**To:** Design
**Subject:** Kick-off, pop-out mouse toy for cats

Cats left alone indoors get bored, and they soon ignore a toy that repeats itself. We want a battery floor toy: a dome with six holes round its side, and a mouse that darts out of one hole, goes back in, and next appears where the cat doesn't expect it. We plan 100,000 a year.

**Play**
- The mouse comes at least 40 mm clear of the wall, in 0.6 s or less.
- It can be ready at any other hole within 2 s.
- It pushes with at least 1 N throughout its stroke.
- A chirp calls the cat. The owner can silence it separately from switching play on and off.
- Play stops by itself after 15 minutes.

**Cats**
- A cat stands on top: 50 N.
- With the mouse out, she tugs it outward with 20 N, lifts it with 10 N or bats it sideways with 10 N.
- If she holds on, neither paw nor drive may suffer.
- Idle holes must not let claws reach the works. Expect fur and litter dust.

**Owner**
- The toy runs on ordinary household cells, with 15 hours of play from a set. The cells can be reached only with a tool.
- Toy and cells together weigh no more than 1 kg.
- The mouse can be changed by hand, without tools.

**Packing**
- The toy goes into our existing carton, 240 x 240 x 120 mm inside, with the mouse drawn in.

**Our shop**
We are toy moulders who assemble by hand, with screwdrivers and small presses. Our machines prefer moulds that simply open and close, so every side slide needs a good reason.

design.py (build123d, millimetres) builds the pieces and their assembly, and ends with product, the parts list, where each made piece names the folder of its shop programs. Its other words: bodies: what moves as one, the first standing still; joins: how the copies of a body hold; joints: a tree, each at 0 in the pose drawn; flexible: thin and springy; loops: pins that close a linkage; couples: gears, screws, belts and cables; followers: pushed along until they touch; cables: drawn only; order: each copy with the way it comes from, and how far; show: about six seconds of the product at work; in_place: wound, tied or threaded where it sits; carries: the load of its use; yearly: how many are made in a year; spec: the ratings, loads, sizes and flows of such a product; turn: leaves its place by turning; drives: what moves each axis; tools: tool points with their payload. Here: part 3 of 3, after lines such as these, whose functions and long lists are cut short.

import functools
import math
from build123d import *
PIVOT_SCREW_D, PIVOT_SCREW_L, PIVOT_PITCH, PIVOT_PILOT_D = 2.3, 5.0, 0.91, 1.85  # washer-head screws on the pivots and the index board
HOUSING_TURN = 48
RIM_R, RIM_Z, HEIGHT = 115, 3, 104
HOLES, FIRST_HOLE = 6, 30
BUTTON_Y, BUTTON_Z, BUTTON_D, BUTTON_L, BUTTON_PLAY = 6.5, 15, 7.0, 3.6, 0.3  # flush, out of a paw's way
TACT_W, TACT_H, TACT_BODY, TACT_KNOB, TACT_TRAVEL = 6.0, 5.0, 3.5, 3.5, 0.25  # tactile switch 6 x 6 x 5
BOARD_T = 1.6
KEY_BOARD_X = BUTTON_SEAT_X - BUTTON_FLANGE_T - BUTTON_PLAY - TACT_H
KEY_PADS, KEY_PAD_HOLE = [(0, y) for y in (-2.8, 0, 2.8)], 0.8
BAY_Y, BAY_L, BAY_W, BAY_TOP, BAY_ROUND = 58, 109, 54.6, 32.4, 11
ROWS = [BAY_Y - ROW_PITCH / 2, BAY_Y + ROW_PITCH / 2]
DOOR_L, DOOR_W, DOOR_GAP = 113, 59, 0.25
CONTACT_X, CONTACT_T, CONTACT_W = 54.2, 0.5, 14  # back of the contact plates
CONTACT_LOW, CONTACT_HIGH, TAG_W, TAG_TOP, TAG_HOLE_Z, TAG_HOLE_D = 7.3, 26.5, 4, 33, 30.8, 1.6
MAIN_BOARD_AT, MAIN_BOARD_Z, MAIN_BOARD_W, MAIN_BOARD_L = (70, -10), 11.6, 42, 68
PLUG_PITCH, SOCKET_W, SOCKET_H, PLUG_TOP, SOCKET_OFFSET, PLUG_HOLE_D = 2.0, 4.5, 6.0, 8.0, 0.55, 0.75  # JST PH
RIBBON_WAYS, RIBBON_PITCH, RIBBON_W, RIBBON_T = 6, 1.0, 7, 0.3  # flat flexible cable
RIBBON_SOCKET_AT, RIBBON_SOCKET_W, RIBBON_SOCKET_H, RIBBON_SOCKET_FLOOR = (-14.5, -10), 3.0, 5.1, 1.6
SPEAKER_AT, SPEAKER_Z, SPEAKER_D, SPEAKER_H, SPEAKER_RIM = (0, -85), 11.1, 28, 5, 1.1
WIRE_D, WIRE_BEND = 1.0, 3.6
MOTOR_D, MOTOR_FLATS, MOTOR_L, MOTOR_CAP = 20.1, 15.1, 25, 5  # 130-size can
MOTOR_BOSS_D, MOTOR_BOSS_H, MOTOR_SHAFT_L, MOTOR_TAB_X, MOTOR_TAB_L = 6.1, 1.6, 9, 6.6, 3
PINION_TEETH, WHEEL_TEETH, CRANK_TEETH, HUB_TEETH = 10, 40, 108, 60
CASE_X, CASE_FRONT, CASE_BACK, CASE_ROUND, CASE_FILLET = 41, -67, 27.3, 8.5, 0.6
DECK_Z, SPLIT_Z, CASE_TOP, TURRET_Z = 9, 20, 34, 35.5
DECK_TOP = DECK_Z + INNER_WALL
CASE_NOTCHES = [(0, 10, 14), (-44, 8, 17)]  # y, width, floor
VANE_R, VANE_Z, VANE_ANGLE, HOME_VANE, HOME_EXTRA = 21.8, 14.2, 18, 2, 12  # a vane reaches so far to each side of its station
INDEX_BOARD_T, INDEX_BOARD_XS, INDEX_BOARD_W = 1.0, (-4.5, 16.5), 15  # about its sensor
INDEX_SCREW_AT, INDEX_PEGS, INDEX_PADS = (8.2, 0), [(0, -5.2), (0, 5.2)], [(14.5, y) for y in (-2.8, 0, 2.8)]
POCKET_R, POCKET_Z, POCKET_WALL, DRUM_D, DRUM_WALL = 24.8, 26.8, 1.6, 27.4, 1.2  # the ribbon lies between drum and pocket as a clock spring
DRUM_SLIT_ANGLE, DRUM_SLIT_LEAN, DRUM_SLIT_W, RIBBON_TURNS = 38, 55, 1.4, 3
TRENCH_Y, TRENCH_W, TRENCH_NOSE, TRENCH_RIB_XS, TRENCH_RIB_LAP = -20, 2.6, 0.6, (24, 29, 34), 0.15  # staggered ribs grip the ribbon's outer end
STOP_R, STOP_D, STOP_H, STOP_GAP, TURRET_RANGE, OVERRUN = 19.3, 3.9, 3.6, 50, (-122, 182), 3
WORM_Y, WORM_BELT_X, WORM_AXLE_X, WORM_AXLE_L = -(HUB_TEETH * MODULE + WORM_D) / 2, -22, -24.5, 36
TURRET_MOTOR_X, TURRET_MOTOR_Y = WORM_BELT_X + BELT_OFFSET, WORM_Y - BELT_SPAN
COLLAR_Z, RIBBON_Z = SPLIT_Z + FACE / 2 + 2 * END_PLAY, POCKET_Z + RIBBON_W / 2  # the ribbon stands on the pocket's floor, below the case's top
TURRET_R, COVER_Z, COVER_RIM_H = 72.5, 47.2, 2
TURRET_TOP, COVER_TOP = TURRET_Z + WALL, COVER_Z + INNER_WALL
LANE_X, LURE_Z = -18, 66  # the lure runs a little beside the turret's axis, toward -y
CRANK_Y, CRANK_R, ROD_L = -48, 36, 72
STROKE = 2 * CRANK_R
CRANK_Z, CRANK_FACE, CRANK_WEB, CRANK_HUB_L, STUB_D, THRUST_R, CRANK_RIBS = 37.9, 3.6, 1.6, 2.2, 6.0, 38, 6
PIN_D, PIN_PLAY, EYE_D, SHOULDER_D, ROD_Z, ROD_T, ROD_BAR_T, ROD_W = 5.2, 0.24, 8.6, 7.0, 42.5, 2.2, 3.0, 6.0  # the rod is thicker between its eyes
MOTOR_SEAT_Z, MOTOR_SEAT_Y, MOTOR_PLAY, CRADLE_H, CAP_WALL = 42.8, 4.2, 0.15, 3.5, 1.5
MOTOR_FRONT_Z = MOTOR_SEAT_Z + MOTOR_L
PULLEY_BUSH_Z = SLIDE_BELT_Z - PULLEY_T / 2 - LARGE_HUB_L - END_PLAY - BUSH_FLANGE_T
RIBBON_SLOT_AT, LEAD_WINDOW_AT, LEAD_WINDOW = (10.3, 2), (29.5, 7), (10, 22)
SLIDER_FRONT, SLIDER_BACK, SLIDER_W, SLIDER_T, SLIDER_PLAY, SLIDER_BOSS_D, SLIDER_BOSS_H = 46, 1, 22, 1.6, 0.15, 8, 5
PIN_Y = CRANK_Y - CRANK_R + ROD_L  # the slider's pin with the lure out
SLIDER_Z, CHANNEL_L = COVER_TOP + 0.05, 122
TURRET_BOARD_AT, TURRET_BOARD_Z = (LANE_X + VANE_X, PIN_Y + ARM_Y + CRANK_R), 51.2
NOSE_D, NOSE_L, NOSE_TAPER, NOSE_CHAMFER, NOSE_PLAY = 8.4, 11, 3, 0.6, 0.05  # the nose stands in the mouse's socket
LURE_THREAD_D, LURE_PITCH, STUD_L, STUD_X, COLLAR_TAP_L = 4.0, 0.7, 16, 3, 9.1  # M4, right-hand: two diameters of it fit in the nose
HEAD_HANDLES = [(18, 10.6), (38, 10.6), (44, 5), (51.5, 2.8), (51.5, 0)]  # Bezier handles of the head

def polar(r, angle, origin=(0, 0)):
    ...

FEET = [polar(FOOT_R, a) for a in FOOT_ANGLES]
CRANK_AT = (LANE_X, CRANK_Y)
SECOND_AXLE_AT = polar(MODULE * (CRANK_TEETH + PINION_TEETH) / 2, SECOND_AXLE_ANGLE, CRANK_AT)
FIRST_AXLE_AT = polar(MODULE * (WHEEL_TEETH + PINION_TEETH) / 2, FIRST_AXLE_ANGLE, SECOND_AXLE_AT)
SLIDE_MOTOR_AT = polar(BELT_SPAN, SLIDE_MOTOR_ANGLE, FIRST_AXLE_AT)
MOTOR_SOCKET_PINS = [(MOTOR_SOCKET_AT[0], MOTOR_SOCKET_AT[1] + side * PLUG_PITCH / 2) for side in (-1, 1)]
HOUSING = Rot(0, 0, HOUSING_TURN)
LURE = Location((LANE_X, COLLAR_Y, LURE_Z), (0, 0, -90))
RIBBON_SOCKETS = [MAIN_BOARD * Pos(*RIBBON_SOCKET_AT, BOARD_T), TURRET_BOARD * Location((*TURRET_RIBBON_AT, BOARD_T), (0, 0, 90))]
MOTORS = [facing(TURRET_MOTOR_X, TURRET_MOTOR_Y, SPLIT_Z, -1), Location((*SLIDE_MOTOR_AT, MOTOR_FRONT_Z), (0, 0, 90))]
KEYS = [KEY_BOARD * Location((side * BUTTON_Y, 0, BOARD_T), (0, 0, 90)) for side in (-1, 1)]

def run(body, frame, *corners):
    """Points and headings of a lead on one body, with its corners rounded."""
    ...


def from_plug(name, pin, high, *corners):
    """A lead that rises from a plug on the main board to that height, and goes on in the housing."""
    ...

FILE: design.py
def ribbon():
    """From the main board through the trench, round the drum as a clock spring, and up through the turret to its board.

    Its 325 mm in the pocket can lie in 2.2 to 3.6 turns; the turret's travel asks for 2.4 to 3.2.
    """
    x = MAIN_BOARD_AT[0] + RIBBON_SOCKET_AT[0]
    weave = [(rib_x, TRENCH_Y - (-1) ** k * (TRENCH_RIB_LAP + RIBBON_T), RIBBON_Z) for k, rib_x in enumerate(TRENCH_RIB_XS)]
    marks = run("frame", HOUSING, (x, TRENCH_Y, MAIN_BOARD_Z + BOARD_T + RIBBON_SOCKET_FLOOR), (x, TRENCH_Y, RIBBON_Z), (CASE_X - 2, TRENCH_Y, RIBBON_Z))
    marks += [["frame", spot(HOUSING, *at), heading(180)] for at in (*weave[::-1], (DRUM_D / 2 + 3, TRENCH_Y, RIBBON_Z))]
    inner, outer = DRUM_D / 2 + RIBBON_T, POCKET_R - 1.3
    first, last, steps = DRUM_SLIT_ANGLE + 20, HOUSING_TURN - 75 + 360 * RIBBON_TURNS, 12 * RIBBON_TURNS
    for k in range(steps, -1, -1):
        angle, r = first + (last - first) * k / steps, inner + (outer - inner) * (k / steps) ** 1.5
        marks.append(["frame" if k > steps / 2 else "turret", spot(Location(), *polar(r, angle), RIBBON_Z), heading(angle - 90 - HOUSING_TURN)])
    marks.append(["turret", spot(Location(), *polar((DRUM_D - DRUM_WALL) / 2, DRUM_SLIT_ANGLE), RIBBON_Z), heading(DRUM_SLIT_ANGLE + DRUM_SLIT_LEAN + 180 - HOUSING_TURN)])
    (slot_x, y), window_x, socket = RIBBON_SLOT_AT, LEAD_WINDOW_AT[0] - 2, RIBBON_SOCKETS[1].position
    low, high = TURRET_TOP + 4, socket.Z + RIBBON_SOCKET_H + 6
    return marks + run("turret", Location(), (slot_x, y + 3.6, RIBBON_Z), (slot_x, y, RIBBON_Z), (slot_x, y, low), (window_x, y, low), (window_x, y, high),
                       (socket.X, y, high), (socket.X, y, socket.Z + RIBBON_SOCKET_FLOOR))


def leads():
    tag_z, tab_x, tab_z = TAG_HOLE_Z, TURRET_MOTOR_X + MOTOR_L + MOTOR_TAB_L, MOTOR_SEAT_Z - MOTOR_TAB_L + 1
    wires = []
    for pin, y, colour in zip((0, 1), ROWS, ("red", "black")):
        wires.append((colour, from_plug("battery", pin, tag_z, (CONTACT_X + 9 + 3 * pin, y, tag_z), (CONTACT_X, y, tag_z))))
    for pin, ((y, dz), colour) in enumerate(zip(KEY_PADS, ("white", "black", "yellow"))):  # with a loop, so that the dome lifts off
        z = BUTTON_Z + dz
        wires.append((colour, from_plug("keys", pin, 29 + 1.2 * pin, (74, -34, 29 + 1.2 * pin), (90, -38, 26 + 1.2 * pin), (94 - 1.2 * pin, y, z), (KEY_BOARD_X - BOARD_T, y, z))))
    for pin, side, colour in ((0, -1, "red"), (1, 1, "black")):
        y, tab_y, z = CASE_NOTCHES[1][0] + side * 1.2, TURRET_MOTOR_Y + side * MOTOR_TAB_X, SPLIT_Z - 1.4
        wires.append((colour, from_plug("drive", pin, 26 + 1.2 * pin, (53 - pin, y, 26 + 1.2 * pin), (CASE_X + 5, y, z), (26, y, z), (tab_x + 7, tab_y, SPLIT_Z), (tab_x, tab_y, SPLIT_Z))))
    for pin, side in ((2, -1), (3, 1)):
        y, z = SPEAKER_AT[1] - side * 1.3, SPEAKER_Z - 3.7
        wires.append(("blue", from_plug("drive", pin, 27 + 1.2 * pin, (55 + pin, -50, 27 + 1.2 * pin), (48, -74 - 1.5 * side, 12), (26, y, z), (SPEAKER_AT[0] + 10.7, y, z))))
    for pin, ((x, y), colour) in enumerate(zip(INDEX_PADS, ("red", "green", "black"))):
        x, z = VANE_R + x, SPLIT_Z - 2.5
        wires.append((colour, from_plug("index", pin, 26, (CASE_X + 5, y, 26), (CASE_X + 5, y, z), (x, y, z), (x, y, DECK_TOP + INDEX_BOARD_T))))
    for pin, side, colour in ((0, -1, "red"), (1, 1, "black")):
        x, y = (a + b for a, b in zip(TURRET_BOARD_AT, MOTOR_SOCKET_PINS[pin]))
        top, down_x, tab_y = TURRET_BOARD_Z + BOARD_T + PLUG_TOP, LEAD_WINDOW_AT[0] + 2, SLIDE_MOTOR_AT[1] + side * MOTOR_TAB_X
        wires.append((colour, run("turret", Location(), (x, y, top), (x, y, top + 5), (down_x, y, top + 5), (down_x, y, COVER_TOP + 4), (down_x, tab_y, tab_z + 4.5),
                                  (down_x + 4.5, tab_y, tab_z), (SLIDE_MOTOR_AT[0] - 1, tab_y, tab_z))))
    return [*({"d": WIRE_D, "finish": f"{colour} plastic", "through": through} for colour, through in wires), {"d": RIBBON_T, "finish": NATURAL, "through": ribbon()}]


# ================================================================ product
GREEN, DULL_GREEN, NATURAL, OPAQUE = "#0aa84a plastic", "#1c9a4a plastic", "white plastic", "black plastic"
MOTOR = "small brushed DC motor 130, 6 V, 12500 rpm"
SENSOR = "slotted photo-interrupter ITR20403, 3 mm gap, infrared LED 20 mA and phototransistor"
TACT = "tactile switch 6 x 6 x 5, through-hole, 3.5 N"
SPEAKER = "small loudspeaker 28 x 5, 8 ohm, 0.5 W"
UP, DOWN = [0, 0, 1], [0, 0, -1]


def made(name, material, finish, **more):
    return {name: {"folder": name.lower().replace(" ", "_"), "material": material, "finish": finish, **more}}


def copies(name, count):
    return [f"{name}-{k + 1}" for k in range(count)]


def spot(place, *point):
    return [round(v, 3) for v in (place * Pos(*point)).position]


def heading(angle, length=1):
    return [round(v, 4) for v in polar(length, HOUSING_TURN + angle)] + [0]


def hinge(name, on, at, axis=UP, **more):
    return {"name": name, "type": "hinge", "on": on, "moves": name, "at": list(at), "axis": axis, **more}


def put(names, way=UP, travel=40, **more):
    return {"put": [names] if isinstance(names, str) else names, "from": way, "travel": travel, **more}


def group(name, first, *steps):
    return {"group": name, "steps": [{"put": [first] if isinstance(first, str) else first}, *steps]}


def motor_group(name, k, way):
    back = [-v for v in way]
    return group(name, [f"Motor-{k}", f"Motor shaft-{k}"], put(f"Motor pulley-{k}", way, 12), put(f"Capacitor-{k}", back, 6))


CONNECTORS = {"Battery": 2, "Key": 3, "Index": 3, "Drive": 4}
SLIDER_PARTS = ["Slider-1", "Stem-1", "Stem screw-1"]
MOUSE_PARTS = ["Lure stud-1", "Mouse plug-1", "Mouse core-1", *copies("Mouse coat", 2), *copies("Mouse ear", 2), *copies("Mouse eye", 2)]

product = {
    "name": "Pop-out mouse cat toy",
    "yearly": 100000,
    "pieces": {
        **made("Dome", "ABS", GREEN), **made("Sleeve", "ABS", GREEN), **made("Button", "ABS", GREEN),
        **made("Base", "ABS", DULL_GREEN), **made("Battery door", "ABS", DULL_GREEN), **made("Foot", "rubber", "black rubber"),
        **made("Battery terminal", "steel DC01", "nickel"), **made("Battery bridge", "steel DC01", "nickel"), **made("Battery spring", "spring steel", "nickel"),
        **made("Main board", "FR4", "green"), **made("Key board", "FR4", "green"), **made("Index board", "FR4", "green"), **made("Turret board", "FR4", "green"),
        **made("Drive deck", "ABS", DULL_GREEN), **made("Drive cover", "ABS", DULL_GREEN),
        **made("Turret", "ABS", DULL_GREEN), **made("Turret cover", "ABS", DULL_GREEN), **made("Hood", "ABS", GREEN),
        **made("Hub gear", "acetal (POM)", OPAQUE), **made("Slider", "acetal (POM)", OPAQUE),  # their vanes stop infrared light
        **made("Pinion", "acetal (POM)", NATURAL), **made("Crank wheel", "acetal (POM)", NATURAL),
        **made("Motor pulley", "acetal (POM)", NATURAL), **made("Large pulley", "acetal (POM)", NATURAL), **made("Axle bush", "acetal (POM)", NATURAL),
        **made("Worm", "PA6", "#e8dfc0 plastic"), **made("Spur wheel", "PA6", "#e8dfc0 plastic"), **made("Connecting rod", "PA6", "#e8dfc0 plastic"),
        **made("Worm axle", "cold-heading steel C10C", "nickel"), **made("Gear axle", "cold-heading steel C10C", "nickel"),
        **made("Stem", "acetal (POM)", GREEN, threads=[{"male": False, "d": LURE_THREAD_D, "pitch": LURE_PITCH, "from": [NOSE_L, 0, 0], "to": [round(NOSE_L - COLLAR_TAP_L, 1), 0, 0]}]),
        **made("Mouse plug", "ABS", GREEN), **made("Mouse core", "ABS", "grey plastic"), **made("Mouse coat", "fabric", "#c4bcb4 fabric"),
        **made("Mouse ear", "felt", "#4a2212 felt"), **made("Mouse eye", "felt", "black felt"),
        **{name: {"bought": "TAPPING 2.6x8"} for name in ("Dome screw", "Door screw", "Board screw", "Turret board screw", "Hub screw", "Cover screw", "Hood screw")},
        "Lure stud": {"bought": "ROD M4x16"},
        "Gear pin": {"bought": "ISO2338 2x20"},
        **{name: {"bought": "TAPPING 2.6x10"} for name in ("Case screw", "Stem screw")},
        **{name: {"bought": "washer-head tapping screw 2.3 x 5, head 8", "material": "steel", "finish": "zinc steel",
                  "threads": [{"male": True, "d": PIVOT_SCREW_D, "pitch": -PIVOT_PITCH, "from": [0, 0, 0], "to": [0, 0, -PIVOT_SCREW_L]}]} for name in ("Pivot screw", "Index screw")},
        "Cell": {"bought": "alkaline cell LR14 (C), 1.5 V, 7 Ah", "material": "steel", "finish": "#b5763a paint", "grams": 67},
        "Motor": {"bought": MOTOR, "material": "steel", "finish": "zinc steel", "grams": 16.6},
        "Motor shaft": {"bought": MOTOR, "material": "steel", "finish": "steel", "grams": 0.3},
        "Capacitor": {"bought": "ceramic disc capacitor 100 nF 50 V, motor suppression", "material": "ceramic", "finish": "orange", "grams": 0.1},
        "Belt": {"bought": "round drive belt 1.2 mm, endless, 90 long", "material": "rubber", "finish": "black rubber", "grams": 0.13, "flexible": True},
        "Thrust washer": {"bought": "PTFE washer 12.3 x 18 x 0.5", "material": "PTFE", "finish": NATURAL, "grams": 0.15},
        "Sensor": {"bought": SENSOR, "material": "pbt", "finish": "black plastic", "grams": 0.15},
        "Ribbon socket": {"bought": "FFC socket TE 84982-6, 6 ways, 1.0 pitch, 1 A, upright", "material": "pa6", "finish": NATURAL, "grams": 0.15},
        "Tact switch": {"bought": TACT, "material": "pa6", "finish": "black plastic", "grams": 0.25},
        "Tact plunger": {"bought": TACT, "material": "pom", "finish": "grey plastic", "grams": 0.03},
        **{f"{name} {part}": {"bought": f"JST PH connector, {ways} ways, 2 A, socket with plug", "material": "pa6", "finish": NATURAL, "grams": round(0.05 * ways + 0.05, 2)}
           for name, ways in {**CONNECTORS, "Motor": 2}.items() for part in ("socket", "plug")},
        "Speaker basket": {"bought": SPEAKER, "material": "zinc steel", "finish": "zinc steel", "grams": 5.2},
        "Speaker cone": {"bought": SPEAKER, "material": "paper or polyester film", "finish": "black", "grams": 0.16, "flexible": True},
        "Speaker gasket": {"bought": SPEAKER, "material": "grey board", "finish": "grey", "grams": 0.08},
        "Speaker pads": {"bought": SPEAKER, "material": "epoxy board with solder pads", "finish": "green", "grams": 0.03},
    },
    "bodies": {
        "frame": ["Base-1"],
        "turret": ["Hub gear-1", "Turret-1", "Turret cover-1", "Hood-1", "Motor-2", "Capacitor-2", "Belt-2", "Gear pin-1", "Pivot screw-1", "Axle bush-3", "Axle bush-4",
                   "Turret board-1", "Sensor-2", "Sensor-3", "Turret board screw-1", "Ribbon socket-2", "Motor socket-1", "Motor plug-1",
                   *copies("Hub screw", 3), *copies("Cover screw", 4), *copies("Hood screw", 4)],
        "worm": ["Worm axle-1", "Worm-1", "Large pulley-1"],
        "turret rotor": ["Motor shaft-1", "Motor pulley-1"],
        "crank": ["Crank wheel-1", "Pivot screw-2"],
        "second axle": ["Spur wheel-1"],
        "first axle": ["Gear axle-1", "Pinion-1", "Large pulley-2"],
        "slide rotor": ["Motor shaft-2", "Motor pulley-2"],
        "rod": ["Connecting rod-1", "Pivot screw-3"],
        "lure": [*SLIDER_PARTS, *MOUSE_PARTS],
        "power button": ["Button-1"], "sound button": ["Button-2"], "power key": ["Tact plunger-1"], "sound key": ["Tact plunger-2"],
    },

    "joins": [
        *[[name, "Dome-1", "glue"] for name in copies("Sleeve", HOLES)],
        *[[name, "Base-1", "glue"] for name in copies("Foot", len(FEET))],
        *[[name, "Base-1", "press"] for name in ("Battery terminal-1", "Battery terminal-2", "Battery bridge-1")],  # barbed, and shut in by the door
        ["Battery spring-1", "Battery bridge-1", "solder"], ["Battery spring-2", "Battery terminal-2", "solder"],
        ["Speaker basket-1", "Base-1", "glue"],
        *[[f"{name} socket-1", "Main board-1", "solder"] for name in CONNECTORS],
        *[[name, "Key board-1", "solder"] for name in copies("Tact switch", 2)],
        ["Ribbon socket-1", "Main board-1", "solder"], ["Sensor-1", "Index board-1", "solder"],
        *[[name, "Turret board-1", "solder"] for name in ("Sensor-2", "Sensor-3", "Ribbon socket-2", "Motor socket-1")],
        *[[f"Capacitor-{k}", f"Motor-{k}", "solder"] for k in (1, 2)],
        *[[f"Motor pulley-{k}", f"Motor shaft-{k}", "press"] for k in (1, 2)],
        ["Worm-1", "Worm axle-1", "press"], ["Large pulley-1", "Worm axle-1", "press"],
        ["Pinion-1", "Gear axle-1", "press"], ["Large pulley-2", "Gear axle-1", "press"],
        ["Axle bush-3", "Turret cover-1", "press"], ["Axle bush-4", "Turret cover-1", "press"],
        ["Mouse plug-1", "Lure stud-1", "overmould"], ["Mouse core-1", "Mouse plug-1", "glue"],
        *[[name, "Mouse core-1", "glue"] for name in copies("Mouse coat", 2)],
        *[[f"Mouse {name}-{k}", f"Mouse coat-{k}", "glue"] for name in ("ear", "eye") for k in (1, 2)],
    ],
    "joints": [
        hinge("turret", "frame", (0, 0, SPLIT_Z), range=list(TURRET_RANGE), after={"crank": 180}),
        hinge("worm", "frame", spot(HOUSING, 0, WORM_Y, SPLIT_Z), heading(0)),
        hinge("turret rotor", "frame", spot(MOTORS[0], 0, 0, 0), heading(0)),
        hinge("crank", "turret", (*CRANK_AT, CRANK_Z + 1)),
        hinge("second axle", "turret", (*SECOND_AXLE_AT, COVER_Z)),
        hinge("first axle", "turret", (*FIRST_AXLE_AT, PULLEY_BUSH_Z)),
        hinge("slide rotor", "turret", (*SLIDE_MOTOR_AT, MOTOR_FRONT_Z)),
        hinge("rod", "crank", (LANE_X, CRANK_Y - CRANK_R, ROD_Z + ROD_T / 2)),
        {"name": "lure", "type": "slide", "on": "turret", "moves": "lure", "at": [LANE_X, PIN_Y, SLIDER_Z + SLIDER_T / 2], "axis": [0, 1, 0], "range": [0, STROKE]},
        *[{"name": f"{name} {part}", "type": "slide", "on": "frame", "moves": f"{name} {part}", "at": spot(place, 0, 0, TACT_H), "axis": heading(180), "range": [0, travel]}
          for name, place in zip(("power", "sound"), KEYS) for part, travel in (("button", BUTTON_PLAY + TACT_TRAVEL), ("key", TACT_TRAVEL))],
    ],
    "loops": [{"between": ["rod", "lure"], "at": [LANE_X, PIN_Y, SLIDER_Z + SLIDER_BOSS_H / 2], "axis": UP}],
    "couples": [
        {"follows": "worm", "drive": "turret", "ratio": -HUB_TEETH, "between": ["Worm-1", "Hub gear-1"]},
        {"follows": "turret rotor", "drive": "worm", "between": ["Motor pulley-1", "Large pulley-1"], "belt": "Belt-1"},
        {"follows": "second axle", "drive": "crank", "ratio": -CRANK_TEETH / PINION_TEETH, "between": ["Spur wheel-1", "Crank wheel-1"]},
        {"follows": "first axle", "drive": "second axle", "ratio": -WHEEL_TEETH / PINION_TEETH, "between": ["Pinion-1", "Spur wheel-1"]},
        {"follows": "slide rotor", "drive": "first axle", "between": ["Motor pulley-2", "Large pulley-2"], "belt": "Belt-2"},
    ],
    "followers": [
        {"joint": "power key", "between": ["Tact plunger-1", "Button-1"], "toward": -1},
        {"joint": "sound key", "between": ["Tact plunger-2", "Button-2"], "toward": -1},
    ],
    # Each motor gives 0.7 mN m at 10,000 rpm, and stalls at 3.0 mN m on fresh cells and 2.4 on tired ones; the belts, stretched by 7%, slip before that, at about 2 mN m.
    # Turret 3.5 x 60 = 210:1 at an efficiency of 0.34, crank 3.5 x 4 x 10.8 = 151:1 at 0.75.
    "drives": [
        {"joint": "turret", "by": ["Motor-1", "Motor shaft-1"], "rated": 0.05, "peak": 0.14, "speed": 240},
        {"joint": "crank", "by": ["Motor-2", "Motor shaft-2"], "rated": 0.079, "peak": 0.22, "speed": 390},
    ],
    "tools": [{"on": "Mouse core-1", "at": spot(LURE, HEAD_HANDLES[-1][0], 0, 0), "payload_kg": 0.005}],
    # Rail VM: four C cells, 6 V, through a reverse guard and a 0.5 A resettable fuse; battery plug, red and black leads.
    # Rail +3V3: linear regulator on VM, 30 mA, for the controller and the sensors' LEDs, which it lights only during play.
    # Turret motor (1 A stalled): two half bridges of 4 A MOSFETs, both ways and brake; drive plug, pins 1 and 2.
    # Slide motor (1 A stalled): two more half bridges, both ways and brake; ways 1 and 2 of the ribbon (1 A each), turret board, motor plug.
    # Speaker: transistor on VM through 22 ohm; drive plug, pins 3 and 4.
    # Index sensor: LED and controller input; index plug. Out and in sensors: LEDs and inputs; ways 3 to 6 of the ribbon.
    # Power and sound buttons: inputs; key plug. The power button, three blocked moves running, or 15 minutes of play shut off both motors.
    # The motors work in turn. The turret slows to a crawl at a vane's edge and brakes in its slit; the lure starts only while the slit is lit.
    # A stroke that is not done in a second is blocked: the crank turns back until the lure is in, and another hole is chosen.
    "cables": leads(),
    "order": [  # teeth, post, pads, pivots and slider are greased; the belts stay dry
        {"put": ["Base-1"]},
        group("bridge", "Battery bridge-1", put("Battery spring-1", heading(0), 10)),
        group("minus terminal", "Battery terminal-2", put("Battery spring-2", heading(180), 10)),
        put("@bridge", DOWN), put("@minus terminal", DOWN), put("Battery terminal-1", DOWN),
        put([f"Speaker {part}-1" for part in ("basket", "cone", "gasket", "pads")]),
        group("main board", "Main board-1", *[put([f"{name} socket-1", f"{name} plug-1"], UP, 10) for name in CONNECTORS], put("Ribbon socket-1", UP, 10)),  # the plugs go in later, with their leads
        put("@main board"), put(copies("Board screw", 2)),
        group("index board", "Index board-1", put("Sensor-1", UP, 10)),
        put("Drive deck-1"), put("@index board"), put("Index screw-1"), put("Thrust washer-1"), put("Hub gear-1"),
        group("worm", "Worm axle-1", put("Worm-1", heading(0), 25), put("Axle bush-1", heading(180), 20), put("Axle bush-2", heading(0), 8),
              put("Large pulley-1", heading(180), 12)),
        motor_group("turret motor", 1, heading(180)),
        put("@worm"), put("@turret motor"),
        {"put": ["Belt-1"], "in_place": "wound"},  # endless, and stretched over both pulleys
        put("Drive cover-1"), put(copies("Case screw", 4)),  # the ribbon is now laid in the open pocket, and pressed down to the floor of its trench
        put("Turret-1"), put(copies("Hub screw", 3)), put("Gear pin-1"),
        put("Crank wheel-1"), put("Pivot screw-1"), put("Connecting rod-1"), put("Pivot screw-2"), put("Spur wheel-1"),
        motor_group("slide motor", 2, UP),
        put("@slide motor"),
        group("first axle", "Gear axle-1", put("Pinion-1", DOWN, 12)),
        group("turret cover", "Turret cover-1", put("Axle bush-3", DOWN, 12), put("Axle bush-4", UP, 12), put("@first axle", DOWN), put("Large pulley-2", UP, 12)),
        put("@turret cover"), put(copies("Cover screw", 4)),
        {"put": ["Belt-2"], "in_place": "wound"},  # endless, and stretched over both pulleys from above
        group("turret board", "Turret board-1", put(["Sensor-2", "Sensor-3", "Ribbon socket-2"], UP, 10), put(["Motor socket-1", "Motor plug-1"], UP, 10)),
        put("@turret board"), put("Turret board screw-1"),
        put("Slider-1"), put("Pivot screw-3"), put("Hood-1"), put(copies("Hood screw", 4)), put("Stem-1"), put("Stem screw-1"),
        group("key board", "Key board-1", *[put([f"Tact switch-{k}", f"Tact plunger-{k}"], heading(0), 8) for k in (1, 2)]),
        group("dome", "Dome-1",
              *[{"put": [f"Sleeve-{k + 1}"], "path": [heading(FIRST_HOLE + k * 360 / HOLES + 180, 12), [0, 0, -90]]} for k in range(HOLES)],
              {"put": copies("Button", 2), "path": [heading(180, 8), [0, 0, -25]]},
              put("@key board", DOWN, 25)),
        put("@dome", UP, 90, aside={name: [0, CRANK_R, 0] for name in (*SLIDER_PARTS, "Connecting rod-1", "Pivot screw-3")}),  # the crank is turned to draw the slider in
        put(copies("Dome screw", len(FEET)), DOWN), put(copies("Foot", len(FEET)), DOWN, 10),
        *[put(name, DOWN) for name in copies("Cell", 4)],
        {"put": ["Battery door-1"], "turn": {"at": spot(HOUSING, 0, BAY_Y - DOOR_W / 2, RIM_Z + 0.8), "axis": heading(180), "angle": 14},
         "path": [[*heading(90, 4)[:2], -1], [0, 0, -20]]},
        put("Door screw-1", DOWN),
        group("mouse", "Lure stud-1", put("Mouse plug-1", [0, -1, 0], 10), put("Mouse core-1", [0, -1, 0], 10), put("Mouse coat-1", [1, 0, 0], 15), put("Mouse coat-2", [-1, 0, 0], 15),
              put(copies("Mouse ear", 2), UP, 10), put(copies("Mouse eye", 2), UP, 10)),
        put("@mouse", [0, -1, 0], 30),
    ],
    "show": [
        {"move": {"crank": 180}, "seconds": 0.7}, {"move": {"turret": 120}, "seconds": 0.8}, {"move": {"crank": 540}, "seconds": 1.4},
        {"move": {"turret": -60}, "seconds": 1.2}, {"move": {"crank": 900}, "seconds": 1.4},
        {"move": {"turret": 0}, "seconds": 0.5}, {"move": {"crank": 1080}, "seconds": 0.7},
    ],
    "carries": [{"on": ["Dome-1"], "newtons": 50}],  # a cat stands on it
    "spec": {
        "grams": 870,
        "size": [2 * RIM_R, None, HEIGHT],
        "volts": 6,
        "use": "toy",
        "work": [{"drive": "crank", "by": "motor", "out": "lure", "travel": STROKE, "newtons": 1, "rated": 79}],
        "loads": [{"on": "Mouse core-1", "newtons": 20, "way": [0, -1, 0]},  # a cat tugs at the mouse, lifts it or bats it aside
                  {"on": "Mouse core-1", "newtons": 10, "way": UP}, {"on": "Mouse core-1", "newtons": 10, "way": [1, 0, 0]}],
    },
}
